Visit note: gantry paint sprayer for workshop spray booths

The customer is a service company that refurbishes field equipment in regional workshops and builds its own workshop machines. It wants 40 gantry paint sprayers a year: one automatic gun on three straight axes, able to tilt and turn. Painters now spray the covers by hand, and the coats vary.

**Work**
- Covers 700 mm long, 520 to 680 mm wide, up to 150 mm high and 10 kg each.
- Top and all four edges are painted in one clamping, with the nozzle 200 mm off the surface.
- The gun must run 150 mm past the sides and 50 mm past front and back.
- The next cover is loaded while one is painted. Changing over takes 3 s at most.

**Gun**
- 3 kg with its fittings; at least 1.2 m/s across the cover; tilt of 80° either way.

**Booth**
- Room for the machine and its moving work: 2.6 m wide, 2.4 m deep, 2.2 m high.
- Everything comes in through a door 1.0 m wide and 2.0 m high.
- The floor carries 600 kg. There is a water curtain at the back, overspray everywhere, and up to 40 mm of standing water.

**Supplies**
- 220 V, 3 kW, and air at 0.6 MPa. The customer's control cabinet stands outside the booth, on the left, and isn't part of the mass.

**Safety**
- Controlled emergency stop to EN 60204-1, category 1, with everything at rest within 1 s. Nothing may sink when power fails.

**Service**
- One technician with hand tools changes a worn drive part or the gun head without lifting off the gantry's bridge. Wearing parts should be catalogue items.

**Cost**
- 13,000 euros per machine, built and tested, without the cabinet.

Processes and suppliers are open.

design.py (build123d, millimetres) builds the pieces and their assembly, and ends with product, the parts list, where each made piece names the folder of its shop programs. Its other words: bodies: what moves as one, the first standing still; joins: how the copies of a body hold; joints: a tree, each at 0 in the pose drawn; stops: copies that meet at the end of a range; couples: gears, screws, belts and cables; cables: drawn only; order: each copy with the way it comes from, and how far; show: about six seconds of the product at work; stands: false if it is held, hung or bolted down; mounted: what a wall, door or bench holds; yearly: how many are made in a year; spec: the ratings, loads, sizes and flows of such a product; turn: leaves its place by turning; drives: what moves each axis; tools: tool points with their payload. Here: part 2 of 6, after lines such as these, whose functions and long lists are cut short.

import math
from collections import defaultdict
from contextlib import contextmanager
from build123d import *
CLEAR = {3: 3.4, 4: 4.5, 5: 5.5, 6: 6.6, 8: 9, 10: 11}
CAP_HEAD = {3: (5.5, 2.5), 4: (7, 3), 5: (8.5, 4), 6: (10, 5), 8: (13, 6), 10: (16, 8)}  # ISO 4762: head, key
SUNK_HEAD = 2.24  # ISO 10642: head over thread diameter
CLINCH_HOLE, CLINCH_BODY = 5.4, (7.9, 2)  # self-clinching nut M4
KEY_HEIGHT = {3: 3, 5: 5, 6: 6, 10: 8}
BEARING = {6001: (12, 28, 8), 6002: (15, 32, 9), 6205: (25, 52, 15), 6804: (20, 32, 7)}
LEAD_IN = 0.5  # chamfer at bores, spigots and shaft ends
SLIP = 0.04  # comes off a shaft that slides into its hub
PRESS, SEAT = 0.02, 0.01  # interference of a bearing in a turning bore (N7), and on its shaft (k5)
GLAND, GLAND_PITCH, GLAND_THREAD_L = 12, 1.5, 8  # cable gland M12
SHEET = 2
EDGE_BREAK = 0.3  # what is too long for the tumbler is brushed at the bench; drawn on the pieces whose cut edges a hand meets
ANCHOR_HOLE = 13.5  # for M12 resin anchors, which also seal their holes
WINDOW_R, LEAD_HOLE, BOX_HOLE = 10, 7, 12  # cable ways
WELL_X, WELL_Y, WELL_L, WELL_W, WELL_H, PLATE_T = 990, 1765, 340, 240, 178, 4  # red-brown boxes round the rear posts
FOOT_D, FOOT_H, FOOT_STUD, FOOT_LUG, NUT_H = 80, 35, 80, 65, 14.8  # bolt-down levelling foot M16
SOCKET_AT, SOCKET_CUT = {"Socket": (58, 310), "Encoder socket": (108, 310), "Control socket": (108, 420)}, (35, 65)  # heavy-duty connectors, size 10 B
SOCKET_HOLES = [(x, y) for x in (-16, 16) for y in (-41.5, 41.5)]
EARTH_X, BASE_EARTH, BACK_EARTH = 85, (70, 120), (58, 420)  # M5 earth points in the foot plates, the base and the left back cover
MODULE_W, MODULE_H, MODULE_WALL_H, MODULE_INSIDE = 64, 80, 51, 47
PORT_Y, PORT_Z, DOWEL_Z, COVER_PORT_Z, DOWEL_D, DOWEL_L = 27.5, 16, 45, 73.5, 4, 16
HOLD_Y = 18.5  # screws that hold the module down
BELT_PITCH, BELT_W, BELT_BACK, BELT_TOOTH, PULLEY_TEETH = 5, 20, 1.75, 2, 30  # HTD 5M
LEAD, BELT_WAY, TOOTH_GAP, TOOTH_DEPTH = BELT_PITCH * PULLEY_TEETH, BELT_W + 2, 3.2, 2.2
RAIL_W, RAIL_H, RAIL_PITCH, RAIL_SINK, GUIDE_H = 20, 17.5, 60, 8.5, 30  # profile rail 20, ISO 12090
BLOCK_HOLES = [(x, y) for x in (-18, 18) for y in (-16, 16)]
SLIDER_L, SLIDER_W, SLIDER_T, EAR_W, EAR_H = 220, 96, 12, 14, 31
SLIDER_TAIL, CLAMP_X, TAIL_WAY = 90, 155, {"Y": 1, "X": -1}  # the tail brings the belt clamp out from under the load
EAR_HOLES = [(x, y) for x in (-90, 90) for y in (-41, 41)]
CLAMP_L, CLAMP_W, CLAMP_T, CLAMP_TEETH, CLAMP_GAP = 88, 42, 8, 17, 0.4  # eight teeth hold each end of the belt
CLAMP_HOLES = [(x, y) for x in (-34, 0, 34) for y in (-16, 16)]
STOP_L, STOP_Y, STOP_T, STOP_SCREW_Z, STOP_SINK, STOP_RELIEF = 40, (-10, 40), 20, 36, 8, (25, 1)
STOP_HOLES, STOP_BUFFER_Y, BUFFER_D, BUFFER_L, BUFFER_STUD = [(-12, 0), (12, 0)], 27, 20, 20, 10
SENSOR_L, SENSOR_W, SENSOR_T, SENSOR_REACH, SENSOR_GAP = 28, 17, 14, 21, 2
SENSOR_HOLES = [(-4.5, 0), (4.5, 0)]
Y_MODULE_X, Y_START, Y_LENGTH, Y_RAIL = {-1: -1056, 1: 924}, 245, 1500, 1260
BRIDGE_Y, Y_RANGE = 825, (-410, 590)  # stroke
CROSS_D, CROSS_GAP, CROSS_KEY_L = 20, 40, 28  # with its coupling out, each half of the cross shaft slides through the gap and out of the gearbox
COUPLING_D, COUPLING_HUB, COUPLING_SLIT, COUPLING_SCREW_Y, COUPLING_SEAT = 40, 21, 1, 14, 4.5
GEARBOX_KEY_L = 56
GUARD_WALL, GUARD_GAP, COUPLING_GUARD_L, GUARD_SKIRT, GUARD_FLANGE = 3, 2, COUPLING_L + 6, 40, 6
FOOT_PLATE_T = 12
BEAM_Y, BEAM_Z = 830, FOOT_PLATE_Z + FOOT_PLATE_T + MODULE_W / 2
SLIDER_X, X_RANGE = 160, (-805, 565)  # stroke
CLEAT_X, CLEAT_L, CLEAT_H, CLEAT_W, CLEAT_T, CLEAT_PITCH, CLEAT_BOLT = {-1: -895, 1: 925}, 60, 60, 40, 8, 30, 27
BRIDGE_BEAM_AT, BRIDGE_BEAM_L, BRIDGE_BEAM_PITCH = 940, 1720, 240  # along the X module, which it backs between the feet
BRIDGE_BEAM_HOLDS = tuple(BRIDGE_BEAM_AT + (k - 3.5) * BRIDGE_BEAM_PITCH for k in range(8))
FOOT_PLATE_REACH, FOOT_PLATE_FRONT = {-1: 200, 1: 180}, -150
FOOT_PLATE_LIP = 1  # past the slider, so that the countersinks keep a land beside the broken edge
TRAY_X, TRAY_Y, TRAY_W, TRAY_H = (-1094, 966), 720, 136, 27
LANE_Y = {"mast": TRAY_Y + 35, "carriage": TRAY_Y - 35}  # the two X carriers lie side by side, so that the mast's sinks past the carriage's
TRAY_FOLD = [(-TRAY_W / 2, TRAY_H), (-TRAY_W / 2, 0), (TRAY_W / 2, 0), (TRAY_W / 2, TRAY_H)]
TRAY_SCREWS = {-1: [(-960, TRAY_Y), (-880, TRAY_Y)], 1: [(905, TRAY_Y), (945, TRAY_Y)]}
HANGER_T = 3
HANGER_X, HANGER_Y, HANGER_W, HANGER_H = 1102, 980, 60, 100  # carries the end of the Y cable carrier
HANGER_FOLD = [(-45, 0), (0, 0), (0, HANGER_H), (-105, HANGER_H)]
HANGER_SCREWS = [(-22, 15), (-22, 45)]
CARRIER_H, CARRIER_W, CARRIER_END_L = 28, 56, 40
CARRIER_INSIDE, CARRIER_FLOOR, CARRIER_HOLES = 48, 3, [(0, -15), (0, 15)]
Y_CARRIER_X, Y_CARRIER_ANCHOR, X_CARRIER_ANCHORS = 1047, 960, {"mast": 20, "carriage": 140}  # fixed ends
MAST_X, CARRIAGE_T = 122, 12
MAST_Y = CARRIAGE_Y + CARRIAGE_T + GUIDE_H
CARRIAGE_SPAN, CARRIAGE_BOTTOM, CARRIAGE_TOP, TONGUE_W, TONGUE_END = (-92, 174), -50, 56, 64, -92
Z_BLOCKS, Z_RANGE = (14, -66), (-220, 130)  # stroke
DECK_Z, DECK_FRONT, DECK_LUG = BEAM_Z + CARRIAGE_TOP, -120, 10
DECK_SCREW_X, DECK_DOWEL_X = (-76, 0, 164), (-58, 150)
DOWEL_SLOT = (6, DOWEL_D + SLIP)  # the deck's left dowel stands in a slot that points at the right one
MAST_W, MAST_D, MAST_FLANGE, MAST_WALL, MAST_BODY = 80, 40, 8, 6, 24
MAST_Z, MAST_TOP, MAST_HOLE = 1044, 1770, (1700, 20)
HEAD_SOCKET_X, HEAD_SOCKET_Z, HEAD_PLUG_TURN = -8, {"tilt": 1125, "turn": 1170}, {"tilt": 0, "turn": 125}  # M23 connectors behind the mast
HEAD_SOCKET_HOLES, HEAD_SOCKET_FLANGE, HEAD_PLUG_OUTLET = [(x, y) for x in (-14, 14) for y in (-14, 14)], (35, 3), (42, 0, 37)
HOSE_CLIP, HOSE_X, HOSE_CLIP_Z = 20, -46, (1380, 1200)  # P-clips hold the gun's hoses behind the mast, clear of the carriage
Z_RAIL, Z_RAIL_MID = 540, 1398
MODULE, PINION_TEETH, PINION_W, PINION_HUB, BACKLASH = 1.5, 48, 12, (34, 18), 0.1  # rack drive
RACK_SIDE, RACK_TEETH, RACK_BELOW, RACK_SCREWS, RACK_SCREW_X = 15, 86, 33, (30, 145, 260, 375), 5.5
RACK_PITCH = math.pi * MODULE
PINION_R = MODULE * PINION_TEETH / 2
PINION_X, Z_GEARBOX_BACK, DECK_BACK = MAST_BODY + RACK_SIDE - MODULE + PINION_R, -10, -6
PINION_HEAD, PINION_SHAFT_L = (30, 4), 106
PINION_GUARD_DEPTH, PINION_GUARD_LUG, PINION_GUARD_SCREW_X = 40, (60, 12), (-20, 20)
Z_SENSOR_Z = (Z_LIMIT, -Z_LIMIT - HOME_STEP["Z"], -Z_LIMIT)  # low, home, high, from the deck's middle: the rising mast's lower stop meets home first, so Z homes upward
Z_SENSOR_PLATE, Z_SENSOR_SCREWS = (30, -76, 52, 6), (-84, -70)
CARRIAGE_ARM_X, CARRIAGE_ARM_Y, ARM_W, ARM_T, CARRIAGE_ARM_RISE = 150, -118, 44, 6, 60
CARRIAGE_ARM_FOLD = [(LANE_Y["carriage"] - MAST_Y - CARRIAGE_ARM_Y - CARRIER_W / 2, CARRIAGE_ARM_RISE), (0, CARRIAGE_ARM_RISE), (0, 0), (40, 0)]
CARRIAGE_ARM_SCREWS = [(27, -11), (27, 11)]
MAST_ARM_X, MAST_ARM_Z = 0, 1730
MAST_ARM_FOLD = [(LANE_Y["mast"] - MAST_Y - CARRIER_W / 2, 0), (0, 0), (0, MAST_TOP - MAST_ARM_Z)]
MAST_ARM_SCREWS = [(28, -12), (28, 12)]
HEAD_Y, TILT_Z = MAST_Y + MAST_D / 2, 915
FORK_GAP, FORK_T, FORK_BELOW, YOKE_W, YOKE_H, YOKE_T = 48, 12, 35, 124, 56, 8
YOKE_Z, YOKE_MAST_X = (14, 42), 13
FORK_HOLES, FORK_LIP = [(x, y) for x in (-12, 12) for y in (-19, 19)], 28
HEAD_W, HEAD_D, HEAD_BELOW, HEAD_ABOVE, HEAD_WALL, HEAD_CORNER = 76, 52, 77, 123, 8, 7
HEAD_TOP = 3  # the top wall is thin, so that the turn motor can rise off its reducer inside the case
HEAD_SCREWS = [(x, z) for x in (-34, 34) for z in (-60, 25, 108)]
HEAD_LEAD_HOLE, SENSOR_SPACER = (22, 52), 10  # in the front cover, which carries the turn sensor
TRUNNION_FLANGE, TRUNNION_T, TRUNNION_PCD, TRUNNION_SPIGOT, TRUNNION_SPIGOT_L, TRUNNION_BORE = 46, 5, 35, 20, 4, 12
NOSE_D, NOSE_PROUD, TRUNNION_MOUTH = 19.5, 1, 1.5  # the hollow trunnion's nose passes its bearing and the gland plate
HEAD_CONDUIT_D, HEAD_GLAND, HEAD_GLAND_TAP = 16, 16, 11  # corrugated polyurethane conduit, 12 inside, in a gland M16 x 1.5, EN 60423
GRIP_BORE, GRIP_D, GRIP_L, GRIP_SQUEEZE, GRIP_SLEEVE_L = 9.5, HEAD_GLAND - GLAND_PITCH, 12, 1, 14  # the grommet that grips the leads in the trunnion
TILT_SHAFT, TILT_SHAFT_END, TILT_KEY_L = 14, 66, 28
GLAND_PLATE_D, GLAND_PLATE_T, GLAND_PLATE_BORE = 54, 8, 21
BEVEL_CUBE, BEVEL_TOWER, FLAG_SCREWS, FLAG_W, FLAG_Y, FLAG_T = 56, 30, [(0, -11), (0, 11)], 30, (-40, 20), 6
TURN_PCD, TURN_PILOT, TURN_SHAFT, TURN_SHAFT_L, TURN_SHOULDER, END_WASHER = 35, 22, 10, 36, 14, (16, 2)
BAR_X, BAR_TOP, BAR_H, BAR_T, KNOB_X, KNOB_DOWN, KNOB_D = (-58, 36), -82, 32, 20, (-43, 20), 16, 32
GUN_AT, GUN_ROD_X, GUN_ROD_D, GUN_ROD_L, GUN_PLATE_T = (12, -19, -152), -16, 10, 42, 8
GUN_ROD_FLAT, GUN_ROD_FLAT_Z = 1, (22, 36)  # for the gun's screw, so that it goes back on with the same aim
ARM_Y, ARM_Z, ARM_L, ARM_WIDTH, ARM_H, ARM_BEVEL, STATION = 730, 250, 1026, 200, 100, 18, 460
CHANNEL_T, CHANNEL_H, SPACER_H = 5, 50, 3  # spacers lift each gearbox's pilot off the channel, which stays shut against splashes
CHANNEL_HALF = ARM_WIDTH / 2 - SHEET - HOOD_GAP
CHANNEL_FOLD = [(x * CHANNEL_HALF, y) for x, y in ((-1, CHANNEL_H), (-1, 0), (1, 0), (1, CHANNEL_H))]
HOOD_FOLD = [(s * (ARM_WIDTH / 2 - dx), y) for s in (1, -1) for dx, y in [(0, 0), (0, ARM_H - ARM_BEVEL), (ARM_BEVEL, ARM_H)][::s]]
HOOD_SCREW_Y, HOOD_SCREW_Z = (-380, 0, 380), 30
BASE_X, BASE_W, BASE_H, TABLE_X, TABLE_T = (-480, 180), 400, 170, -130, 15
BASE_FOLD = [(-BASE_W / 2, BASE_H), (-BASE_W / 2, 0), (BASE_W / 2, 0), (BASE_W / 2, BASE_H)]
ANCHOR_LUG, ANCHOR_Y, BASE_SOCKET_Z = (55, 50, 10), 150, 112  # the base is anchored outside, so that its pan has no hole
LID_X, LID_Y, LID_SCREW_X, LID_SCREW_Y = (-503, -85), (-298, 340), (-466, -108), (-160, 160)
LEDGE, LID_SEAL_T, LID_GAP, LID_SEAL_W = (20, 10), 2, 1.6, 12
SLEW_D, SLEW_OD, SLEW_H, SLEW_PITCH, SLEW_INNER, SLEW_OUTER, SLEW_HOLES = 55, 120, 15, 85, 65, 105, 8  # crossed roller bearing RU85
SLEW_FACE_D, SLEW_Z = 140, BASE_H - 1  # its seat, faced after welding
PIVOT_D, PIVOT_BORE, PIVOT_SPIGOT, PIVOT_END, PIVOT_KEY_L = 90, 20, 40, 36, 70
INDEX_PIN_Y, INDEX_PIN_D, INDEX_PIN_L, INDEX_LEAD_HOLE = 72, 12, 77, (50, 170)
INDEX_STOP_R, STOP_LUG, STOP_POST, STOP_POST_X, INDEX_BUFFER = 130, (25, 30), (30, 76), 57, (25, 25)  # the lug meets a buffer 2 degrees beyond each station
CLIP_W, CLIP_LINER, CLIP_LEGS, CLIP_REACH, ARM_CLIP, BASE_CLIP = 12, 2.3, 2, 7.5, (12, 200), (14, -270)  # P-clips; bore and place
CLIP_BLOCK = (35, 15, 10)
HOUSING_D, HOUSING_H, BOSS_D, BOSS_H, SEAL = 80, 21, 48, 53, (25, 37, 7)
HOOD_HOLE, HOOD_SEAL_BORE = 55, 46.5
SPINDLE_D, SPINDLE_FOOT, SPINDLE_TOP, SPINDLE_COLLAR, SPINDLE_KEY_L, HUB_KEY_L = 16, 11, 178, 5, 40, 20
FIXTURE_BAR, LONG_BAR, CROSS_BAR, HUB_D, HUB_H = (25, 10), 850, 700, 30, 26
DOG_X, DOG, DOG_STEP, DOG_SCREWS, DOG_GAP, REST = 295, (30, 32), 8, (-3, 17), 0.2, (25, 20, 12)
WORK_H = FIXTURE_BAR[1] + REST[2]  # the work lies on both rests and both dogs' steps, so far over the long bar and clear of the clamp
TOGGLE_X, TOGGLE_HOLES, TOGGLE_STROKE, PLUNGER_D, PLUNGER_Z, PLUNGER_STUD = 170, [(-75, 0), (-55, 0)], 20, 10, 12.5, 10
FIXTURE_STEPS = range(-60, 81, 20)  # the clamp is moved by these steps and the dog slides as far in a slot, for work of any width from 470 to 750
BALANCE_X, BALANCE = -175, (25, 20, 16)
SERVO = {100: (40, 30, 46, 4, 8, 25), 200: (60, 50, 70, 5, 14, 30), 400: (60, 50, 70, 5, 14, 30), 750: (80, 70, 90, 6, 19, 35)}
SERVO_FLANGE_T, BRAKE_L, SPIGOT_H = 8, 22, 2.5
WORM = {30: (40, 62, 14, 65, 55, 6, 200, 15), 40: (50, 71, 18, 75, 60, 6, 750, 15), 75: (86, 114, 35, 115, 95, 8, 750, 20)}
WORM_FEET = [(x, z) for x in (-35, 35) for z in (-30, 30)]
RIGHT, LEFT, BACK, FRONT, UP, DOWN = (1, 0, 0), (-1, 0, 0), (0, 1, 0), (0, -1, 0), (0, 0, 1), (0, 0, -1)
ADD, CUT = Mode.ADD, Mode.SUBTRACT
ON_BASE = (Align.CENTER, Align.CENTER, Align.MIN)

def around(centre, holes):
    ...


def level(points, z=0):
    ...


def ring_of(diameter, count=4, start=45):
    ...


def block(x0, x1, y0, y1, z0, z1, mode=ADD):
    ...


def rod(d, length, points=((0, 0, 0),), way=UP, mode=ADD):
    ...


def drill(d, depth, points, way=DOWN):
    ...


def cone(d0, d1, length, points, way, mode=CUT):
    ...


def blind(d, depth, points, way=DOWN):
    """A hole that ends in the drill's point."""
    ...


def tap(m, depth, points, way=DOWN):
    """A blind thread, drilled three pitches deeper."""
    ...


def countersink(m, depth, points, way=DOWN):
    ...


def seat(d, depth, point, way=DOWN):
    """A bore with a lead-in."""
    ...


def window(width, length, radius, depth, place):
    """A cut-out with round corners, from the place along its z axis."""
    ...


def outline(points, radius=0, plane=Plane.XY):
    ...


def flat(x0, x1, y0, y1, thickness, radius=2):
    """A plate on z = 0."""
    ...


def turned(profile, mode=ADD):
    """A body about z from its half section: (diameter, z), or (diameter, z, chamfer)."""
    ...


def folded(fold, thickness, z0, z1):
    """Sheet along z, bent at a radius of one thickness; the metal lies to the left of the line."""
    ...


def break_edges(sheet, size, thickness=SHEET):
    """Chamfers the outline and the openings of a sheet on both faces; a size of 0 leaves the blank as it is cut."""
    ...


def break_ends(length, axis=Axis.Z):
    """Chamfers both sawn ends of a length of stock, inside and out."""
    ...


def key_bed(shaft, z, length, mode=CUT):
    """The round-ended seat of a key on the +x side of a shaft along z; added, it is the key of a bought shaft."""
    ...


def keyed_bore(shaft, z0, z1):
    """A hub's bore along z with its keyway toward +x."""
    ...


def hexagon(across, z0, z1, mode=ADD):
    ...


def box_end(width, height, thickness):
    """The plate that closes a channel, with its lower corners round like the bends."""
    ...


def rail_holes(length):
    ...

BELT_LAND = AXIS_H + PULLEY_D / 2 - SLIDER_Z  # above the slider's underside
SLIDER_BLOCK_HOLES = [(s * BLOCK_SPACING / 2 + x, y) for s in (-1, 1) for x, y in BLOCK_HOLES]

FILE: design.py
def make_slider():
    """To change the belt, the cover is slid back from the tail, where the clamp's screws lie open."""
    x0, x1 = -SLIDER_L / 2, SLIDER_L / 2 + SLIDER_TAIL
    with BuildPart() as slider:
        block(x0, x1, -SLIDER_W / 2, SLIDER_W / 2, 0, EAR_H)
        block(x0, x1, EAR_W - SLIDER_W / 2, SLIDER_W / 2 - EAR_W, SLIDER_T, EAR_H, CUT)  # the cover passes between the ears
        block(x0, x1, -BELT_WAY / 2, BELT_WAY / 2, 0, BELT_LAND + BELT_BACK, CUT)
        screws = SLIDER_BLOCK_HOLES + around((CLAMP_X, 0), CLAMP_HOLES)
        drill(CLEAR[5], SLIDER_T, level(screws, SLIDER_T))
        drill(9.5, 5, level(screws, SLIDER_T))
        tap(6, 15, level(EAR_HOLES, EAR_H))
    return slider.part


def make_belt_clamp():
    """Its teeth draw both ends of the belt up against the slider; z = 0 is the slider's underside."""
    with BuildPart() as clamp:
        block(-CLAMP_L / 2, CLAMP_L / 2, -CLAMP_W / 2, CLAMP_W / 2, -CLAMP_T - CLAMP_GAP, -CLAMP_GAP)
        block(-CLAMP_L / 2, CLAMP_L / 2, -BELT_W / 2, BELT_W / 2, -CLAMP_GAP, BELT_LAND)
        with Locations((0, 0, BELT_LAND)), GridLocations(BELT_PITCH, 1, CLAMP_TEETH, 1):
            Box(TOOTH_GAP, CLAMP_W, 2 * TOOTH_DEPTH, mode=CUT)  # HTD 5M
        drill(5, CLAMP_T, level(CLAMP_HOLES, -CLAMP_GAP))
    return clamp.part


GUARD_HOLES = ring_of(SERVO[400][2])[:2]


def make_coupling_guard():
    """Drops over a coupling and is screwed to the drive cheek, on z = 0"""
    def arch(radius, z0, z1, mode=ADD):
        rod(2 * radius, z1 - z0, [(0, 0, z0)], mode=mode)
        block(-radius, radius, -GUARD_SKIRT, 0, z0, z1, mode)

    inside, half = COUPLING_D / 2 + GUARD_GAP, MODULE_W / 2 - 1
    with BuildPart() as guard:
        flat(-half, half, -GUARD_SKIRT, half, GUARD_FLANGE)
        arch(inside + GUARD_WALL, 0, COUPLING_GUARD_L)
        arch(inside, 0, COUPLING_GUARD_L - GUARD_WALL, CUT)
        arch(CROSS_D / 2 + GUARD_GAP, 0, COUPLING_GUARD_L, CUT)
        drill(CLEAR[5], GUARD_FLANGE, level(GUARD_HOLES, GUARD_FLANGE))
    return guard.part


def make_stop():
    """Carries a buffer, facing either way."""
    half, (relief_y, relief) = STOP_L / 2, STOP_RELIEF
    with BuildPart() as stop:
        block(-half, half, *STOP_Y, 0, STOP_T)
        block(-half, half, relief_y, STOP_Y[1], 0, relief, CUT)  # a module's cover slides past
        drill(CLEAR[6], STOP_T, level(STOP_HOLES, STOP_T))
        drill(11, STOP_SINK, level(STOP_HOLES, STOP_T))
        for s in (-1, 1):
            tap(6, BUFFER_STUD + 2, [(s * half, STOP_BUFFER_Y, STOP_T / 2)], (-s, 0, 0))
    return stop.part


# ---------------------------------------------------------------- bridge


def cleat_bolts(side):
    return [(CLEAT_X[side] + s * CLEAT_PITCH / 2, BEAM_Y - CLEAT_BOLT) for s in (-1, 1)]


def bridge_foot(side):
    """Lies on a Y slider, whose middle is its origin."""
    def on_top(points):
        return [(x - Y_MODULE_X[side], y - BRIDGE_Y, FOOT_PLATE_T) for x, y in points]

    x0, x1, half, tail = -SLIDER_W / 2 - FOOT_PLATE_LIP, FOOT_PLATE_REACH[side], SLIDER_L / 2, HANGER_Y - BRIDGE_Y
    edge = [(x0, FOOT_PLATE_FRONT), (x1, FOOT_PLATE_FRONT)] + ([(x1, tail), (x1 - 60, tail), (x1 - 60, half)] if side > 0 else [(x1, half)]) + [(x0, half)]
    with BuildPart() as foot:
        extrude(outline(edge, 6), FOOT_PLATE_T, dir=UP)
        countersink(6, FOOT_PLATE_T, [(y, x, FOOT_PLATE_T) for x, y in EAR_HOLES])
        drill(6, FOOT_PLATE_T, on_top(cleat_bolts(side)))
        drill(5, FOOT_PLATE_T, on_top(TRAY_SCREWS[side]))
        if side > 0:
            drill(5, FOOT_PLATE_T, on_top((HANGER_X + x, HANGER_Y - z) for x, z in HANGER_SCREWS))
    return foot.part


def make_left_bridge_foot():
    return bridge_foot(-1)


def make_right_bridge_foot(edge_break=EDGE_BREAK):
    with BuildPart() as foot:
        add(bridge_foot(1))
        break_edges(foot, edge_break, FOOT_PLATE_T)
    return foot.part


def make_cleat():
    """An angle that ties the X module to its foot; y points to the front."""
    with BuildPart() as cleat:
        section = [(0, 0), (CLEAT_W, 0), (CLEAT_W, CLEAT_T), (CLEAT_T, CLEAT_T), (CLEAT_T, CLEAT_H), (0, CLEAT_H)]
        extrude(outline(section, plane=Plane.YZ), CLEAT_L / 2, both=True)
        along = (-CLEAT_PITCH / 2, CLEAT_PITCH / 2)
        drill(CLEAR[6], CLEAT_T, [(x, CLEAT_BOLT, CLEAT_T) for x in along])
        drill(5, CLEAT_T, [(x, 0, MODULE_W / 2 + z) for x in along for z in (-HOLD_Y, HOLD_Y)], BACK)
    return cleat.part


BRIDGE_BEAM_MIDDLE = (MAST_BODY - MAST_W / 2) / 2


def make_bridge_beam():
    """A length of the mast's box section, which makes the X module four times as stiff in twist"""
    section, (void,) = mast_section()
    with BuildPart() as beam:
        extrude(outline(section), BRIDGE_BEAM_L / 2, both=True)
        extrude(outline(void), BRIDGE_BEAM_L / 2, both=True, mode=CUT)
        drill(5, MAST_FLANGE, [(BRIDGE_BEAM_MIDDLE + x, 0, z - BRIDGE_BEAM_AT) for z in BRIDGE_BEAM_HOLDS for x in (-HOLD_Y, HOLD_Y)], BACK)
        break_ends(beam)
    return beam.part


def make_tray(edge_break=EDGE_BREAK):
    with BuildPart() as tray:
        folded(TRAY_FOLD, SHEET, *TRAY_X)
        drill(CLEAR[5], SHEET, [(0, 0, x) for side in (-1, 1) for x, _ in TRAY_SCREWS[side]], BACK)
        drill(CLEAR[4], SHEET, [(LANE_Y[lane] - TRAY_Y + y, 0, x) for lane, x in X_CARRIER_ANCHORS.items() for _, y in CARRIER_HOLES], BACK)
        break_edges(tray, edge_break)
    return tray.part


def make_hanger():
    with BuildPart() as hanger:
        folded(HANGER_FOLD, HANGER_T, 0, HANGER_W)
        drill(CLEAR[5], HANGER_T, [(x, 0, z) for x, z in HANGER_SCREWS], BACK)
        drill(CLEAR[4], HANGER_T, [(Y_CARRIER_X - HANGER_X + y, HANGER_H, CARRIER_END_L / 2) for _, y in CARRIER_HOLES], FRONT)
        drill(11, HANGER_T, [(x, HANGER_H, z) for x, z in HANGER_SCREWS], FRONT)  # for the key
    return hanger.part


# ---------------------------------------------------------------- carriage and mast

Z_GEARBOX_Y = Z_GEARBOX_BACK - WORM[40][1] / 2
PINION_Z = DECK_Z + CARRIAGE_T + WORM[40][0]
DECK_SCREWS, DECK_DOWELS = ([(x, -GUIDE_H - CARRIAGE_T / 2) for x in row] for row in (DECK_SCREW_X, DECK_DOWEL_X))
DECK_GEARBOX_SCREWS = [(PINION_X + x, Z_GEARBOX_Y + y) for x, y in WORM_FEET]
Z_STOPS = (DECK_Z - Z_RANGE[1] - BUFFER_L - STOP_L / 2, DECK_Z + CARRIAGE_T - Z_RANGE[0] + BUFFER_L + STOP_L / 2)
Z_SENSOR_X = -MAST_W / 2 - STOP_T - SENSOR_GAP - SENSOR_REACH
RACK_Z = PINION_Z - RACK_BELOW * RACK_PITCH


def make_carriage_plate():
    """Stands behind the X slider; z = 0 is the face that carries the Z blocks. Its milled top edge and two dowels set the rack's mesh."""
    (x0, x1), low, h, t = CARRIAGE_SPAN, CARRIAGE_BOTTOM, CARRIAGE_TOP, TONGUE_W / 2
    with BuildPart() as plate:
        with BuildSketch() as shape:
            add(outline([(x0, h), (x0, low), (-t, low), (-t, TONGUE_END), (t, TONGUE_END), (t, low), (x1, low), (x1, h)]))
            fillet(shape.vertices().filter_by(lambda v: v.Y < 0), 8)
        extrude(amount=CARRIAGE_T)
        drill(CLEAR[6], CARRIAGE_T, level(around((SLIDER_X - MAST_X, 0), EAR_HOLES), CARRIAGE_T))
        screws = [(y, z + x, CARRIAGE_T) for z in Z_BLOCKS for x, y in BLOCK_HOLES]
        drill(CLEAR[5], CARRIAGE_T, screws)
        drill(9.5, 5, screws)
        tap(6, 15, [(x, h, CARRIAGE_T / 2) for x in DECK_SCREW_X], FRONT)
        blind(DOWEL_D, DOWEL_L / 2 + 2, [(x, h, CARRIAGE_T / 2) for x in DECK_DOWEL_X], FRONT)
    return plate.part


def make_deck():
    """Lies on the carriage plate and carries the Z gearbox; the round dowel hole sets the mesh, the slot keeps it square. The lug beside the mast meets the Z buffers."""
    (x0, x1), lug = CARRIAGE_SPAN, -MAST_W / 2 - 2
    edge = [(x0, DECK_FRONT), (x1, DECK_FRONT), (x1, DECK_BACK), (MAST_BODY, DECK_BACK), (MAST_BODY, -GUIDE_H), (lug, -GUIDE_H), (lug, DECK_LUG), (x0, DECK_LUG)]
    with BuildPart() as deck:
        with BuildSketch() as shape:
            add(outline(edge))
            fillet(shape.vertices().filter_by(lambda v: v.Y < -GUIDE_H + 1), 7)
        extrude(amount=CARRIAGE_T)
        drill(CLEAR[6], CARRIAGE_T, level(DECK_SCREWS, CARRIAGE_T))
        drill(DOWEL_D, CARRIAGE_T, level(DECK_DOWELS[1:], CARRIAGE_T))
        with BuildSketch(), Locations(DECK_DOWELS[0]):
            SlotOverall(*DOWEL_SLOT)
        extrude(amount=CARRIAGE_T, mode=CUT)
        countersink(6, CARRIAGE_T, level(DECK_GEARBOX_SCREWS), UP)
        drill(5, CARRIAGE_T, [(CARRIAGE_ARM_X + z, CARRIAGE_ARM_Y + x, CARRIAGE_T) for x, z in CARRIAGE_ARM_SCREWS])
        tap(4, 12, [(x, DECK_LUG, CARRIAGE_T / 2) for x in Z_SENSOR_SCREWS], FRONT)
        tap(4, 12, [(PINION_X + x, DECK_BACK, CARRIAGE_T / 2) for x in PINION_GUARD_SCREW_X], FRONT)
    return deck.part


def make_sensor_plate():
    width, low, high, thickness = Z_SENSOR_PLATE
    with BuildPart() as plate:
        flat(CARRIAGE_SPAN[0], CARRIAGE_SPAN[0] + width, low, high, thickness)
        drill(CLEAR[4], thickness, [(x, 0, thickness) for x in Z_SENSOR_SCREWS])
        drill(3, thickness, [(Z_SENSOR_X, z + dz, thickness) for z in Z_SENSOR_Z for dz, _ in SENSOR_HOLES])
    return plate.part


def make_carriage_arm():
    """Reaches over the tray to take the end of the lower cable carrier."""
    with BuildPart() as arm:
        folded(CARRIAGE_ARM_FOLD, ARM_T, -ARM_W / 2, ARM_W / 2)
        drill(CLEAR[5], ARM_T, [(x, 0, z) for x, z in CARRIAGE_ARM_SCREWS], BACK)
        drill(CLEAR[4], ARM_T, [(LANE_Y["carriage"] - MAST_Y - CARRIAGE_ARM_Y + y, CARRIAGE_ARM_RISE, 0) for _, y in CARRIER_HOLES], BACK)
    return arm.part


def make_mast_arm():
    """Reaches over the tray to take the end of the upper cable carrier."""
    with BuildPart() as arm:
        folded(MAST_ARM_FOLD, ARM_T, -ARM_W / 2, ARM_W / 2)
        drill(CLEAR[5], ARM_T, [(0, y, z) for y, z in MAST_ARM_SCREWS], LEFT)
        drill(CLEAR[4], ARM_T, [(LANE_Y["mast"] - MAST_Y + y, 0, 0) for _, y in CARRIER_HOLES], BACK)
    return arm.part


def mast_section():
    """A box with a rebate behind its right edge, in which the rack lies."""
    w = MAST_W / 2
    grooves = [p for x in (-21, 21) for p in ((x - 2, 0), (x - 2, 2), (x + 2, 2), (x + 2, 0))]
    section = [(-w, 0), *grooves, (w, 0), (w, MAST_FLANGE), (MAST_BODY, MAST_FLANGE), (MAST_BODY, MAST_D), (-w, MAST_D)]
    x0, x1, y1 = MAST_WALL - w, MAST_BODY - MAST_WALL, MAST_D - MAST_WALL
    return section, [[(x0, MAST_FLANGE), (x1, MAST_FLANGE), (x1, y1), (x0, y1)]]


def make_mast():
    """z is the height above the floor, as drawn."""
    section, (void,) = mast_section()
    foot = Plane.XY.offset(MAST_Z)
    with BuildPart() as mast:
        extrude(outline(section, plane=foot), MAST_TOP - MAST_Z, dir=UP)
        extrude(outline(void, plane=foot), MAST_TOP - MAST_Z, dir=UP, mode=CUT)
        yoke = [(x, MAST_Z + z) for x in (-YOKE_MAST_X, YOKE_MAST_X) for z in YOKE_Z]
        face = [(0, Z_RAIL_MID + z) for z in rail_holes(Z_RAIL)] + [(MAST_ARM_X + x, MAST_ARM_Z + z) for z, x in MAST_ARM_SCREWS]
        drill(5, MAST_FLANGE, [(x, 0, z) for x, z in yoke + face], BACK)
        drill(5, MAST_WALL, [(x, MAST_D, z) for x, z in yoke], FRONT)
        drill(4, MAST_FLANGE, [(MAST_BODY + RACK_SCREW_X, 0, RACK_Z + z) for z in RACK_SCREWS], BACK)
        drill(6, MAST_WALL, [(-MAST_W / 2, MAST_D / 2, z + dz) for z in Z_STOPS for dz, _ in STOP_HOLES], RIGHT)
        drill(MAST_HOLE[1], MAST_FLANGE, [(0, 0, MAST_HOLE[0])], BACK)
        for z in HEAD_SOCKET_Z.values():
            drill(MAST_HOLE[1], MAST_WALL, [(HEAD_SOCKET_X, MAST_D, z)], FRONT)
            drill(3, MAST_WALL, [(x, MAST_D, y) for x, y in around((HEAD_SOCKET_X, z), HEAD_SOCKET_HOLES)], FRONT)
        drill(4, MAST_WALL, [(HOSE_X + HOSE_CLIP / 2 + CLIP_REACH, MAST_D, z) for z in HOSE_CLIP_Z], FRONT)
        break_ends(mast)
    return mast.part


def make_rack():
    """Along x, teeth toward +y; a gap lies at each whole pitch."""
    line, slope = RACK_SIDE - MODULE, math.tan(math.radians(20))
    half = RACK_PITCH / 4 + BACKLASH / 2
    root, mouth = half - 1.25 * MODULE * slope, half + 2 * MODULE * slope
    gap = outline([(-root, line - 1.25 * MODULE), (root, line - 1.25 * MODULE), (mouth, line + 2 * MODULE), (-mouth, line + 2 * MODULE)])
    with BuildPart() as rack:
        with BuildSketch():
            Rectangle(RACK_TEETH * RACK_PITCH, RACK_SIDE, align=Align.MIN)
            with Locations(*((k * RACK_PITCH, 0) for k in range(RACK_TEETH + 1))):
                add(gap, mode=CUT)
        extrude(amount=RACK_SIDE)
        drill(CLEAR[4], RACK_SIDE, [(x, RACK_SCREW_X, RACK_SIDE) for x in RACK_SCREWS])
    return rack.part

def gear_outline(teeth):
    """Involute teeth of 20 degrees, the first on +x."""
    pitch = MODULE * teeth / 2
    base, root, tip = pitch * math.cos(math.radians(20)), pitch - 1.25 * MODULE, pitch + MODULE

    def involute(r):
        return math.tan(math.acos(base / r)) - math.acos(base / r)

    def flank(r, tooth, side):
        turn = 2 * math.pi * tooth / teeth + side * ((RACK_PITCH / 2 - BACKLASH) / (2 * pitch) + involute(pitch) - involute(r))
        return r * math.cos(turn), r * math.sin(turn)

    with BuildSketch() as wheel:
        with BuildLine():
            for k in range(teeth):
                for side in (-1, 1):
                    ThreePointArc(*(flank(r, k, side) for r in (root, pitch, tip)))
                Line(flank(tip, k, -1), flank(tip, k, 1))
                Line(flank(root, k, 1), flank(root, k + 1, -1))
        make_face()
    return wheel.sketch


def make_pinion():
    hub_d, hub_l = PINION_HUB
    with BuildPart() as pinion:
        extrude(gear_outline(PINION_TEETH), PINION_W, dir=UP)
        turned([(0, PINION_W), (hub_d, PINION_W), (hub_d, PINION_W + hub_l, LEAD_IN), (0, PINION_W + hub_l)])
        seat(WORM[40][2], PINION_W + hub_l, (0, 0, PINION_W + hub_l))
        keyed_bore(WORM[40][2], 0, PINION_W + hub_l)
    return pinion.part


PINION_GUARD_HOLES = [(x, WORM[40][0] + CARRIAGE_T / 2) for x in PINION_GUARD_SCREW_X]


def make_pinion_guard():
    """A hood that is open toward the rack; z = 0 is the deck's back edge and y points down"""
    inside, (lug_w, lug_t), rack = PINION_R + MODULE + GUARD_GAP + 0.5, PINION_GUARD_LUG, MAST_BODY - PINION_X
    with BuildPart() as guard:
        flat(-lug_w / 2, lug_w / 2, 0, WORM[40][0] + CARRIAGE_T, lug_t, 4)
        for radius, depth, mode in ((inside + GUARD_WALL, PINION_GUARD_DEPTH + GUARD_WALL, ADD), (inside, PINION_GUARD_DEPTH, CUT)):
            rod(2 * radius, depth, mode=mode)
            block(rack + 3, 0, -radius, radius, 0, depth, mode)
        block(rack, rack + RACK_SIDE + 3, -2 * inside, 2 * inside, 0, PINION_GUARD_DEPTH - 5, CUT)  # rack and mast run past
        drill(CLEAR[4], lug_t, level(PINION_GUARD_HOLES, lug_t))
    return guard.part


PINION_KEY_Z = PINION_SHAFT_L - 4 - GEARBOX_KEY_L / 2


def make_pinion_shaft():
    (head_d, head_l), d = PINION_HEAD, WORM[40][2] - SLIP
    with BuildPart() as shaft:
        turned([(0, -head_l), (head_d, -head_l, LEAD_IN), (head_d, 0), (d, 0), (d, PINION_SHAFT_L - 0.5, LEAD_IN), (0, PINION_SHAFT_L - 0.5)])
        key_bed(WORM[40][2], PINION_KEY_Z, GEARBOX_KEY_L)
        tap(6, 18, [(0, 0, PINION_SHAFT_L - 0.5)])
    return shaft.part


# ---------------------------------------------------------------- head

YOKE_HOLES = [(s * x, z) for s in (-1, 1) for x in (YOKE_MAST_X, FORK_GAP + FORK_T / 2) for z in YOKE_Z]
TRUNNION_SEAT = FORK_GAP - HEAD_W / 2
TRUNNION_END = TRUNNION_SEAT + BEARING[6804][2] + 1
NOSE_END = TRUNNION_SEAT + FORK_T + GLAND_PLATE_T + NOSE_PROUD
GRIP_SEAT = NOSE_END - GLAND_THREAD_L - GRIP_L + GRIP_SQUEEZE
TURN_SENSOR_Z = BAR_TOP + SENSOR_GAP + SENSOR_REACH


def make_yoke_plate():
    with BuildPart() as plate:
        flat(-YOKE_W / 2, YOKE_W / 2, 0, YOKE_H, YOKE_T)
        drill(CLEAR[5], YOKE_T, level(YOKE_HOLES, YOKE_T))
    return plate.part


def make_fork_cheek():
    """Lies on its outer face, with the tilt axis on z."""
    _, outside, width = BEARING[6804]
    with BuildPart() as cheek:
        flat(-MAST_D / 2, MAST_D / 2, -FORK_BELOW, MAST_Z + YOKE_H - TILT_Z, FORK_T, 0)
        drill(FORK_LIP, FORK_T, [(0, 0, FORK_T)])
        seat(outside, width, (0, 0, FORK_T))
        countersink(4, FORK_T, level(FORK_HOLES, FORK_T))
        for s in (-1, 1):
            tap(5, 11, [(s * MAST_D / 2, MAST_Z + z - TILT_Z, FORK_T / 2) for z in YOKE_Z], (-s, 0, 0))
    return cheek.part


def make_head_case():
    """A frame round the turn drive; y is up and z to the front."""
    w, d = HEAD_W / 2, HEAD_D / 2
    with BuildPart() as case:
        block(-w, w, -HEAD_BELOW, HEAD_ABOVE, -d, d)
        window(HEAD_W - 2 * HEAD_WALL, HEAD_ABOVE - HEAD_TOP + HEAD_BELOW - HEAD_WALL, HEAD_CORNER, HEAD_D, Pos(0, (HEAD_ABOVE - HEAD_TOP - HEAD_BELOW + HEAD_WALL) / 2, -d))
        for s in (-1, 1):
            seat(TRUNNION_SPIGOT, HEAD_WALL, (s * w, 0, 0), (-s, 0, 0))
            drill(4, HEAD_WALL, [(s * w, y, z) for y, z in ring_of(TRUNNION_PCD)], (-s, 0, 0))
            tap(3, 8, level(HEAD_SCREWS, s * d), (0, 0, -s))
        drill(TURN_PILOT, HEAD_WALL, [(0, -HEAD_BELOW, 0)], BACK)
        countersink(4, HEAD_WALL, [(x, -HEAD_BELOW, z) for x, z in ring_of(TURN_PCD)], BACK)
    return case.part


def make_head_cover():
    with BuildPart() as cover:
        flat(-HEAD_W / 2, HEAD_W / 2, -HEAD_BELOW, HEAD_ABOVE, SHEET, 1)
        drill(CLEAR[3], SHEET, level(HEAD_SCREWS, SHEET))
    return cover.part


def make_sensor_cover():
    with BuildPart() as cover:
        add(make_head_cover())
        drill(CLEAR[3], SHEET, level(around((0, TURN_SENSOR_Z), SENSOR_HOLES), SHEET))
        drill(LEAD_HOLE, SHEET, [(*HEAD_LEAD_HOLE, SHEET)])
    return cover.part


def trunnion(end):
    """z = 0 lies on the head case; end is the rest of the half section, from the bearing's seat round to the spigot."""
    bore, spigot = BEARING[6804][0], TRUNNION_SPIGOT - SLIP
    turned([(spigot, -TRUNNION_SPIGOT_L, LEAD_IN), (spigot, 0), (TRUNNION_FLANGE, 0), (TRUNNION_FLANGE, TRUNNION_T), (bore + 3, TRUNNION_T), (bore + 3, TRUNNION_SEAT), (bore + SEAT, TRUNNION_SEAT),
            (bore + SEAT, TRUNNION_END, LEAD_IN), *end])
    countersink(4, TRUNNION_T, level(ring_of(TRUNNION_PCD), TRUNNION_T))


def make_hollow_trunnion():
    """Its nose carries the conduit gland, whose end squeezes the grommet onto the leads: conduit and leads turn with the head."""
    thread_end = NOSE_END - HEAD_GLAND_TAP
    with BuildPart() as pivot:
        trunnion([(NOSE_D, TRUNNION_END + 2 * LEAD_IN), (NOSE_D, NOSE_END, EDGE_BREAK), (HEAD_GLAND, NOSE_END, EDGE_BREAK), (HEAD_GLAND, thread_end), (GRIP_D, thread_end), (GRIP_D, GRIP_SEAT),
                  (TRUNNION_BORE, GRIP_SEAT), (TRUNNION_BORE, -TRUNNION_SPIGOT_L, TRUNNION_MOUTH)])
    return pivot.part


TILT_KEY_Z = TILT_SHAFT_END - 4 - TILT_KEY_L / 2


def make_driven_trunnion():
    d = TILT_SHAFT - SLIP
    with BuildPart() as pivot:
        trunnion([(d, TRUNNION_END), (d, TILT_SHAFT_END, LEAD_IN), (0, TILT_SHAFT_END), (0, -TRUNNION_SPIGOT_L)])
        key_bed(TILT_SHAFT, TILT_KEY_Z, TILT_KEY_L)
    return pivot.part


def make_gland_plate():
    """Covers the left bearing behind the gland; the trunnion's nose turns clear in its bore."""
    with BuildPart() as plate:
        turned([(GLAND_PLATE_BORE, 0, LEAD_IN), (GLAND_PLATE_D, 0), (GLAND_PLATE_D, GLAND_PLATE_T, 1), (GLAND_PLATE_BORE, GLAND_PLATE_T, LEAD_IN)])
        drill(4, GLAND_PLATE_T, level(FORK_HOLES, GLAND_PLATE_T))
    return plate.part


def make_tilt_flag():
    """Its long end is the target of the home sensor, and meets the tilt stops."""
    with BuildPart() as flag:
        flat(-FLAG_W / 2, FLAG_W / 2, *FLAG_Y, FLAG_T, 4)
        drill(CLEAR[4], FLAG_T, level(FLAG_SCREWS, FLAG_T))
    return flag.part


def make_gun_bar():
    """Keyed on the turn shaft, and drawn against its shoulder by an end screw; only its long end reaches under the home sensor."""
    with BuildPart() as bar:
        block(*BAR_X, -BAR_T / 2, BAR_T / 2, -BAR_H, 0)
        seat(TURN_SHAFT, BAR_H, (0, 0, 0))
        keyed_bore(TURN_SHAFT, -BAR_H, 0)
        drill(CLEAR[6], BAR_T, [(x, -BAR_T / 2, -KNOB_DOWN) for x in KNOB_X], BACK)
    return bar.part


def make_gun_plate():
    """Hangs behind the bar from the two knobs; y = 0 is their line."""
    rod_y = GUN_AT[2] - BAR_TOP + KNOB_DOWN
    x0, x1, leg = KNOB_X[0] - 12, KNOB_X[1] + 12, 12
    with BuildPart() as plate:
        extrude(outline([(x0, 12), (x0, -12), (GUN_ROD_X - leg, -12), (GUN_ROD_X - leg, rod_y - leg), (GUN_ROD_X + leg, rod_y - leg), (GUN_ROD_X + leg, -12), (x1, -12), (x1, 12)], 5), GUN_PLATE_T, dir=UP)
        drill(6, GUN_PLATE_T, [(x, 0, GUN_PLATE_T) for x in KNOB_X])
        drill(CLEAR[6], GUN_PLATE_T, [(GUN_ROD_X, rod_y, GUN_PLATE_T)])
    return plate.part


def make_gun_rod():
    with BuildPart() as pin:
        turned([(0, 0), (GUN_ROD_D - SLIP, 0, 0.3), (GUN_ROD_D - SLIP, GUN_ROD_L, LEAD_IN), (0, GUN_ROD_L)])
        block(GUN_ROD_D / 2 - GUN_ROD_FLAT, GUN_ROD_D, -GUN_ROD_D, GUN_ROD_D, *GUN_ROD_FLAT_Z, CUT)
        tap(6, 14, [(0, 0, 0)], UP)
    return pin.part


# ---------------------------------------------------------------- swing arm; x and y are measured from the index axis

TABLE_Z = BASE_H - TABLE_T
SPIN_FACE = CHANNEL_T + SPACER_H + WORM[30][1]  # top of a spin gearbox, above the arm's underside
INDEX_SENSOR_Y = INDEX_PIN_Y + INDEX_PIN_D / 2 + SENSOR_GAP + SENSOR_REACH
PIVOT_KEY_Z = TABLE_Z - WORM[75][1] / 2
LID_SCREWS = [(x, y) for x in LID_SCREW_X for y in LID_SCREW_Y]


def make_base_pan():
    with BuildPart() as pan:
        folded(BASE_FOLD, PLATE_T, BASE_X[0] + PLATE_T, BASE_X[1] - PLATE_T)
    return pan.part


def make_anchor_lug():
    length, width, thickness = ANCHOR_LUG
    with BuildPart() as lug:
        flat(0, length, -width / 2, width / 2, thickness)
        drill(ANCHOR_HOLE, thickness, [(length - 22, 0, thickness)])
    return lug.part


def make_clip_block():
    """Takes the screw of the cable clip in the pan"""
    length, width, height = CLIP_BLOCK
    screw = BASE_CLIP[0] / 2 + CLIP_REACH
    with BuildPart() as pad:
        block(screw + 8 - length, screw + 8, -width / 2, width / 2, 0, height)
        drill(4, height, [(screw, 0, height)])
    return pad.part


def make_lid_ledge():
    """Lies across the pan's far end, flush with its rim"""
    (width, height), half = LEDGE, BASE_W / 2 - PLATE_T
    with BuildPart() as ledge:
        block(BASE_X[0] + PLATE_T, BASE_X[0] + PLATE_T + width, -half, half, -height, 0)
        drill(5, height, [(LID_SCREW_X[0], y, 0) for y in LID_SCREW_Y])
    return ledge.part


POST_BUFFER = (-STOP_POST[0] / 2, 0, STOP_POST[1] - INDEX_BUFFER[0] / 2)


def make_stop_post():
    side, height = STOP_POST
    with BuildPart() as post:
        Box(side, side, height, align=ON_BASE)
        tap(6, BUFFER_STUD + 2, [POST_BUFFER], RIGHT)
    return post.part


def make_stop_lug():
    side, height = STOP_LUG
    with BuildPart() as lug:
        block(-side / 2, side / 2, -side / 2, side / 2, -height, 0)
    return lug.part


def make_base_end(edge_break=EDGE_BREAK):
    with BuildPart() as end:
        add(box_end(BASE_W, BASE_H, PLATE_T))
        break_edges(end, edge_break, PLATE_T)
    return end.part


def make_socket_end(edge_break=EDGE_BREAK):
    with BuildPart() as end:
        add(box_end(BASE_W, BASE_H, PLATE_T))
        window(*SOCKET_CUT, 2, PLATE_T, Pos(0, BASE_SOCKET_Z))
        drill(4, PLATE_T, level(around((0, BASE_SOCKET_Z), SOCKET_HOLES), PLATE_T))
        drill(CLEAR[5], PLATE_T, [(*BASE_EARTH, PLATE_T)])
        break_edges(end, edge_break, PLATE_T)
    return end.part


def make_table():
    """Carries the arm's bearing on top and the index gearbox below."""
    _, _, _, circle, pilot, screw, _, _ = WORM[75]
    with BuildPart() as table:
        flat(TABLE_X, BASE_X[1] - PLATE_T, PLATE_T - BASE_W / 2, BASE_W / 2 - PLATE_T, TABLE_T)
        drill(pilot + 0.5, TABLE_T, [(0, 0, TABLE_T)])
        drill(SLEW_FACE_D, BASE_H - SLEW_Z, [(0, 0, TABLE_T)])
        countersink(screw, TABLE_T, level(ring_of(circle), SLEW_Z - TABLE_Z))
        drill(5, TABLE_T, level(ring_of(SLEW_OUTER, SLEW_HOLES, 22.5) + [(LID_SCREW_X[1], y) for y in LID_SCREW_Y], TABLE_T))
        tap(3, 8, level(around((0, INDEX_SENSOR_Y), SENSOR_HOLES), TABLE_T))
        drill(GLAND, TABLE_T, [(*INDEX_LEAD_HOLE, TABLE_T)])
    return table.part


def make_base_lid(edge_break=EDGE_BREAK):
    with BuildPart() as lid:
        flat(*LID_X, *LID_Y, PLATE_T, 3)
        drill(CLEAR[5], PLATE_T, level(LID_SCREWS, PLATE_T))
        break_edges(lid, edge_break, PLATE_T)
    return lid.part


def make_pivot():
    """The hollow column under the arm; z is the height above the floor."""
    shaft, race, spigot, top = WORM[75][2] - SLIP, SLEW_D - SLIP, PIVOT_SPIGOT - 0.5, SLEW_Z + SLEW_H
    with BuildPart() as pivot:
        turned([(PIVOT_BORE, PIVOT_END, 1), (shaft, PIVOT_END, 1), (shaft, SLEW_Z - 6), (race, SLEW_Z - 6, 1), (race, top), (SLEW_PITCH - 8, top), (SLEW_PITCH - 8, top + 2), (PIVOT_D, top + 2),
                (PIVOT_D, ARM_Z, LEAD_IN), (spigot, ARM_Z), (spigot, ARM_Z + CHANNEL_T, LEAD_IN), (PIVOT_BORE, ARM_Z + CHANNEL_T, 1)])
        key_bed(WORM[75][2], PIVOT_KEY_Z, PIVOT_KEY_L)
        drill(CLEAR[5], ARM_Z - top, level(ring_of(SLEW_INNER, SLEW_HOLES, 0), ARM_Z))
    return pivot.part


def make_arm_channel(edge_break=EDGE_BREAK):
    """Along z, with y up."""
    _, _, _, circle, _, screw, _, _ = WORM[30]
    with BuildPart() as channel:
        folded(CHANNEL_FOLD, CHANNEL_T, 1 - ARM_L / 2, ARM_L / 2 - 1)
        drill(PIVOT_SPIGOT, CHANNEL_T, [(0, 0, 0)], BACK)
        drill(CLEAR[5], CHANNEL_T, [(x, 0, z) for x, z in ring_of(SLEW_INNER, SLEW_HOLES, 0)], BACK)
        drill(CLEAR[6], CHANNEL_T, [(0, 0, -INDEX_PIN_Y)], BACK)
        for s in (-1, 1):
            drill(4, CHANNEL_T, [(ARM_CLIP[0] / 2 + CLIP_REACH, 0, s * ARM_CLIP[1])], BACK)
            drill(CLEAR[screw], CHANNEL_T, [(x, 0, s * STATION + z) for x, z in ring_of(circle)], BACK)
            drill(4, CHANNEL_T, [(s * CHANNEL_HALF, HOOD_SCREW_Z, z) for z in HOOD_SCREW_Y], (-s, 0, 0))
        break_edges(channel, edge_break, CHANNEL_T)
    return channel.part


def make_index_pin():
    """Hangs under the arm as the target of the home sensor"""
    with BuildPart() as pin:
        rod(INDEX_PIN_D, INDEX_PIN_L, way=DOWN)
        tap(6, 14, [(0, 0, 0)])
    return pin.part


def make_arm_hood(edge_break=EDGE_BREAK):
    with BuildPart() as hood:
        folded(HOOD_FOLD, SHEET, -ARM_L / 2, ARM_L / 2)
        for s in (-1, 1):
            drill(HOOD_HOLE, SHEET, [(0, ARM_H, s * STATION)], FRONT)
            drill(CLEAR[5], SHEET, [(s * ARM_WIDTH / 2, HOOD_SCREW_Z, z) for z in HOOD_SCREW_Y], (-s, 0, 0))
        break_edges(hood, edge_break)
    return hood.part


def make_hood_end():
    with BuildPart() as end:
        extrude(outline(HOOD_FOLD, 2 * SHEET), SHEET, dir=UP)
    return end.part


def make_spindle_housing():
    _, _, _, circle, pilot, screw, _, _ = WORM[30]
    _, outside, width = BEARING[6205]
    _, seal, seal_h = SEAL
    shoulder = SPIGOT_H + width
    with BuildPart() as housing:
        turned([(pilot + SLIP, 0, LEAD_IN), (HOUSING_D, 0), (HOUSING_D, HOUSING_H, LEAD_IN), (BOSS_D, HOUSING_H), (BOSS_D, BOSS_H, 2), (seal, BOSS_H, LEAD_IN), (seal, BOSS_H - seal_h),
                (seal - 5, BOSS_H - seal_h), (seal - 5, shoulder + 2), (outside - 8, shoulder + 2), (outside - 8, shoulder), (outside, shoulder), (outside, SPIGOT_H, LEAD_IN), (pilot + SLIP, SPIGOT_H)])
        drill(CLEAR[screw], HOUSING_H, level(ring_of(circle), HOUSING_H))
    return housing.part


SPINDLE_KEY_Z = SPIN_FACE - WORM[30][1] / 2
HUB_Z = SPINDLE_TOP - FIXTURE_BAR[1] - HUB_H
HUB_KEY_Z = HUB_Z + HUB_H / 2


def make_spindle():
    """z is the height above the arm's underside."""
    journal, _, width = BEARING[6205]
    shaft, tip, low = WORM[30][2] - SLIP, SPINDLE_D - SLIP, SPIN_FACE + SPIGOT_H
    collar = low + width + SPINDLE_COLLAR
    with BuildPart() as spindle:
        turned([(0, SPINDLE_FOOT), (shaft, SPINDLE_FOOT, LEAD_IN), (shaft, low + 0.5), (journal + SEAT, low + 0.5, LEAD_IN), (journal + SEAT, low + width), (journal + 5, low + width), (journal + 5, collar), (journal, collar),
                (journal, SPIN_FACE + BOSS_H + 3, 1), (tip, SPIN_FACE + BOSS_H + 3), (tip, SPINDLE_TOP, 1), (0, SPINDLE_TOP)])
        key_bed(WORM[30][2], SPINDLE_KEY_Z, SPINDLE_KEY_L)
        key_bed(SPINDLE_D, HUB_KEY_Z, HUB_KEY_L)
        tap(6, 18, [(0, 0, SPINDLE_TOP)])  # the fixture is drawn down on the spindle's end
    return spindle.part


def make_fixture_hub():
    with BuildPart() as hub:
        turned([(SPINDLE_D, 0, LEAD_IN), (HUB_D, 0, 1), (HUB_D, HUB_H), (SPINDLE_D, HUB_H)])
        keyed_bore(SPINDLE_D, 0, HUB_H)
    return hub.part


DOG_REACH = (DOG_X + DOG_SCREWS[0] + FIXTURE_STEPS[0], DOG_X + DOG_SCREWS[1] + FIXTURE_STEPS[-1])  # of the dog's screws, from the spindle
DOG_SLOT_AT, DOG_SLOT = (-sum(DOG_REACH) / 2, 0), (DOG_REACH[1] - DOG_REACH[0] + CLEAR[5], CLEAR[5])


def make_long_bar():
    width, thickness = FIXTURE_BAR
    row = {TOGGLE_X + x + step for x, _ in TOGGLE_HOLES for step in FIXTURE_STEPS}
    with BuildPart() as bar:
        block(-LONG_BAR / 2, LONG_BAR / 2, -width / 2, width / 2, 0, thickness)
        drill(SPINDLE_D + 0.5, thickness, [(0, 0, thickness)])
        drill(CLEAR[5], thickness, [(x, 0, thickness) for x in (BALANCE_X, *sorted(row))])
        break_ends(bar, Axis.X)
        chamfer(bar.edges().filter_by(GeomType.CIRCLE).filter_by(lambda edge: edge.radius < SPINDLE_D / 2), EDGE_BREAK)
        with BuildSketch(), Locations(DOG_SLOT_AT):
            SlotOverall(*DOG_SLOT)
        extrude(amount=thickness, mode=CUT)
    return bar.part


def make_cross_bar():
    width, thickness = FIXTURE_BAR
    with BuildPart() as bar:
        block(-CROSS_BAR / 2, CROSS_BAR / 2, -width / 2, width / 2, 0, thickness)
        countersink(6, thickness, [(0, 0, thickness)])
    return bar.part


def dog(foot):
    """The work lies on its step and against its face at x = 0; y is the height over the long bar."""
    length, height = DOG
    extrude(outline([(-DOG_STEP, foot), (length, foot), (length, 4), (4, height), (0, height), (0, WORK_H), (-DOG_STEP, WORK_H)], 0.5), FIXTURE_BAR[1], dir=UP)


def make_dog():
    with BuildPart() as jaw:
        dog(0)
        tap(5, 8, [(x, 0, FIXTURE_BAR[1] / 2) for x in DOG_SCREWS], BACK)
    return jaw.part


def make_clamp_dog():
    """Rides on the clamp's plunger, which draws it against the work."""
    with BuildPart() as jaw:
        dog(DOG_GAP)
        tap(6, PLUNGER_STUD + 2, [(-DOG_STEP, PLUNGER_Z, FIXTURE_BAR[1] / 2)], RIGHT)
    return jaw.part


def make_balance_block():
    """Hangs under the long bar, across the spindle from the clamp."""
    width, length, height = BALANCE
    with BuildPart() as weight:
        block(-length / 2, length / 2, -width / 2, width / 2, -height, 0)
        drill(5, height, [(0, 0, 0)])
    return weight.part


def make_rest():
    width, length, height = REST
    with BuildPart() as rest:
        block(-length / 2, length / 2, -width / 2, width / 2, 0, height)
    return rest.part


# ---------------------------------------------------------------- bought parts


def shank(m, length, z=0):
    turned([(0, z), (m, z), (m, -length, 0.12 * m if m < 5 else 0.6), (0, -length)])


def make_cap_screw(m, length):
    head, key = CAP_HEAD[m]
    with BuildPart() as screw:
        turned([(0, 0), (head, 0), (head, m, 0.08 * m), (0, m)])
        shank(m, length)
        hexagon(key, 0.45 * m, m, CUT)
    return screw.part


def make_sunk_screw(m, length):
    rise = (SUNK_HEAD - 1) * m / 2
    with BuildPart() as screw:
        turned([(0, 0), (SUNK_HEAD * m, 0), (m, -rise), (0, -rise)])
        shank(m, length, -rise)
        hexagon(0.62 * m, -0.44 * m, 0, CUT)
    return screw.part


def make_button_screw(m, length):
    with BuildPart() as screw:
        turned([(0, 0), (1.9 * m, 0), (1.9 * m, 0.1 * m), (1.55 * m, 0.34 * m), (0.85 * m, 0.55 * m), (0, 0.55 * m)])
        shank(m, length)
        hexagon(0.62 * m, 0.15 * m, 0.55 * m, CUT)
    return screw.part


def make_set_screw(m, length):
    with BuildPart() as screw:
        shank(m, length)
        hexagon(m / 2, -0.45 * m, 0, CUT)
    return screw.part


def make_nut(m, across, height):
    with BuildPart() as nut:
        hexagon(across, 0, height)
        drill(m, height, [(0, 0, height)])
    return nut.part


def make_ring(bore, outside, height):
    with BuildPart() as ring:
        turned([(bore, 0), (outside, 0), (outside, height), (bore, height)])
    return ring.part


def make_lock_nut():
    with BuildPart() as nut:
        hexagon(7, 0, 3.2)
        cone(6.6, 5.6, 1.8, [(0, 0, 3.2)], UP, ADD)
        drill(4, 5, [(0, 0, 5)])
    return nut.part


def make_clinch_nut():
    body, height = CLINCH_BODY
    with BuildPart() as nut:
        turned([(4, -0.9), (CLINCH_HOLE, -0.9), (CLINCH_HOLE, 0), (body, 0), (body, height), (4, height)])
    return nut.part


def make_grommet(hole, bore, wall):
    """Its lips hold it in a wall whose face lies on z = 0."""
    lip = hole + (4 if hole > 12 else 2)
    with BuildPart() as grommet:
        turned([(bore, -wall - 2), (lip, -wall - 2, 0.8), (lip, -wall), (hole, -wall), (hole, 0), (lip, 0), (lip, 2, 0.8), (bore, 2)])
    return grommet.part


def make_trunnion_grommet():
    """Drawn free. The gland squeezes its head, which stands on z = 0; its sleeve lines the trunnion's bore."""
    with BuildPart() as grommet:
        turned([(GRIP_BORE, -GRIP_SLEEVE_L), (TRUNNION_BORE, -GRIP_SLEEVE_L, LEAD_IN), (TRUNNION_BORE, 0), (GRIP_D, 0), (GRIP_D, GRIP_L), (GRIP_BORE, GRIP_L)])
    return grommet.part


def make_edge_guard(width, length):
    """Its lips hold it in a window in sheet, whose face lies on z = 0."""
    with BuildPart() as guard:
        for z, height, more in ((0, 1.5, 2), (-SHEET, SHEET, 0), (-SHEET - 1.5, 1.5, 2)):
            with BuildSketch(Plane.XY.offset(z)):
                RectangleRounded(width + 2 * more, length + 2 * more, WINDOW_R + more)
            extrude(amount=height)
        window(width - 2, length - 2, WINDOW_R - 1, SHEET + 3, Pos(0, 0, -SHEET - 1.5))
    return guard.part


def make_lid_seal():
    """A frame of sealing strip, as wide as ledge and table allow at its ends."""
    x0, x1, half = BASE_X[0], LID_X[1] - 10, BASE_W / 2
    with BuildPart() as seal:
        flat(x0, x1, -half, half, LID_SEAL_T)
        block(x0 + PLATE_T + LEDGE[0], TABLE_X, LID_SEAL_W - half, half - LID_SEAL_W, 0, LID_SEAL_T, CUT)
        drill(CLEAR[5], LID_SEAL_T, level(LID_SCREWS, LID_SEAL_T))
    return seal.part


def make_p_clip(bore):
    """Holds a bundle that runs along y; band and lining are drawn as one"""
    screw, middle = bore / 2 + CLIP_REACH, (0, -CLIP_W / 2, bore / 2 + CLIP_LINER)
    with BuildPart() as clip:
        block(0, screw + 6, -CLIP_W / 2, CLIP_W / 2, 0, CLIP_LEGS)
        rod(bore + 2 * CLIP_LINER - 0.2, CLIP_W, [middle], BACK)
        drill(bore, CLIP_W, [middle], BACK)
        drill(CLEAR[4], CLIP_LEGS, [(screw, 0, CLIP_LEGS)])
    return clip.part


def make_dowel():
    with BuildPart() as dowel:
        turned([(0, 0), (DOWEL_D, 0, 0.4), (DOWEL_D, DOWEL_L, 0.4), (0, DOWEL_L)])
    return dowel.part


def make_key(width, length):
    with BuildPart() as key:
        with BuildSketch():
            SlotOverall(length, width)
        extrude(amount=KEY_HEIGHT[width])
    return key.part


def make_inner_ring(number):
    bore, outside, width = BEARING[number]
    return make_ring(bore, bore + 0.32 * (outside - bore), width)


def make_outer_ring(number):
    """With its balls and seals."""
    bore, outside, width = BEARING[number]
    inside, race = bore + 0.32 * (outside - bore) + 0.1, outside - 0.32 * (outside - bore)
    with BuildPart() as ring:
        turned([(inside, 0.3), (race, 0.3), (race, 0), (outside, 0), (outside, width), (race, width), (race, width - 0.3), (inside, width - 0.3)])
    return ring.part


def make_lip_seal():
    bore, outside, height = SEAL
    with BuildPart() as seal:
        turned([(outside, 0), (outside, height), (bore + 1, height), (bore, 2), (bore + 3, 1), (bore + 4, height - 2), (outside - 3, height - 2), (outside - 3, 0)])
    return seal.part


def make_levelling_foot():
    with BuildPart() as foot:
        turned([(0, 0), (FOOT_D, 0), (FOOT_D, 5), (34, 15), (28, 19), (14, 19), (14, FOOT_H - 9), (16, FOOT_H - 9), (16, FOOT_H + FOOT_STUD, 1.2), (0, FOOT_H + FOOT_STUD)])
        hexagon(24, FOOT_H - 9, FOOT_H)
        flat(0, FOOT_LUG + 16, -16, 16, 5, 12)
        drill(ANCHOR_HOLE, 5, [(FOOT_LUG, 0, 5)])
    return foot.part
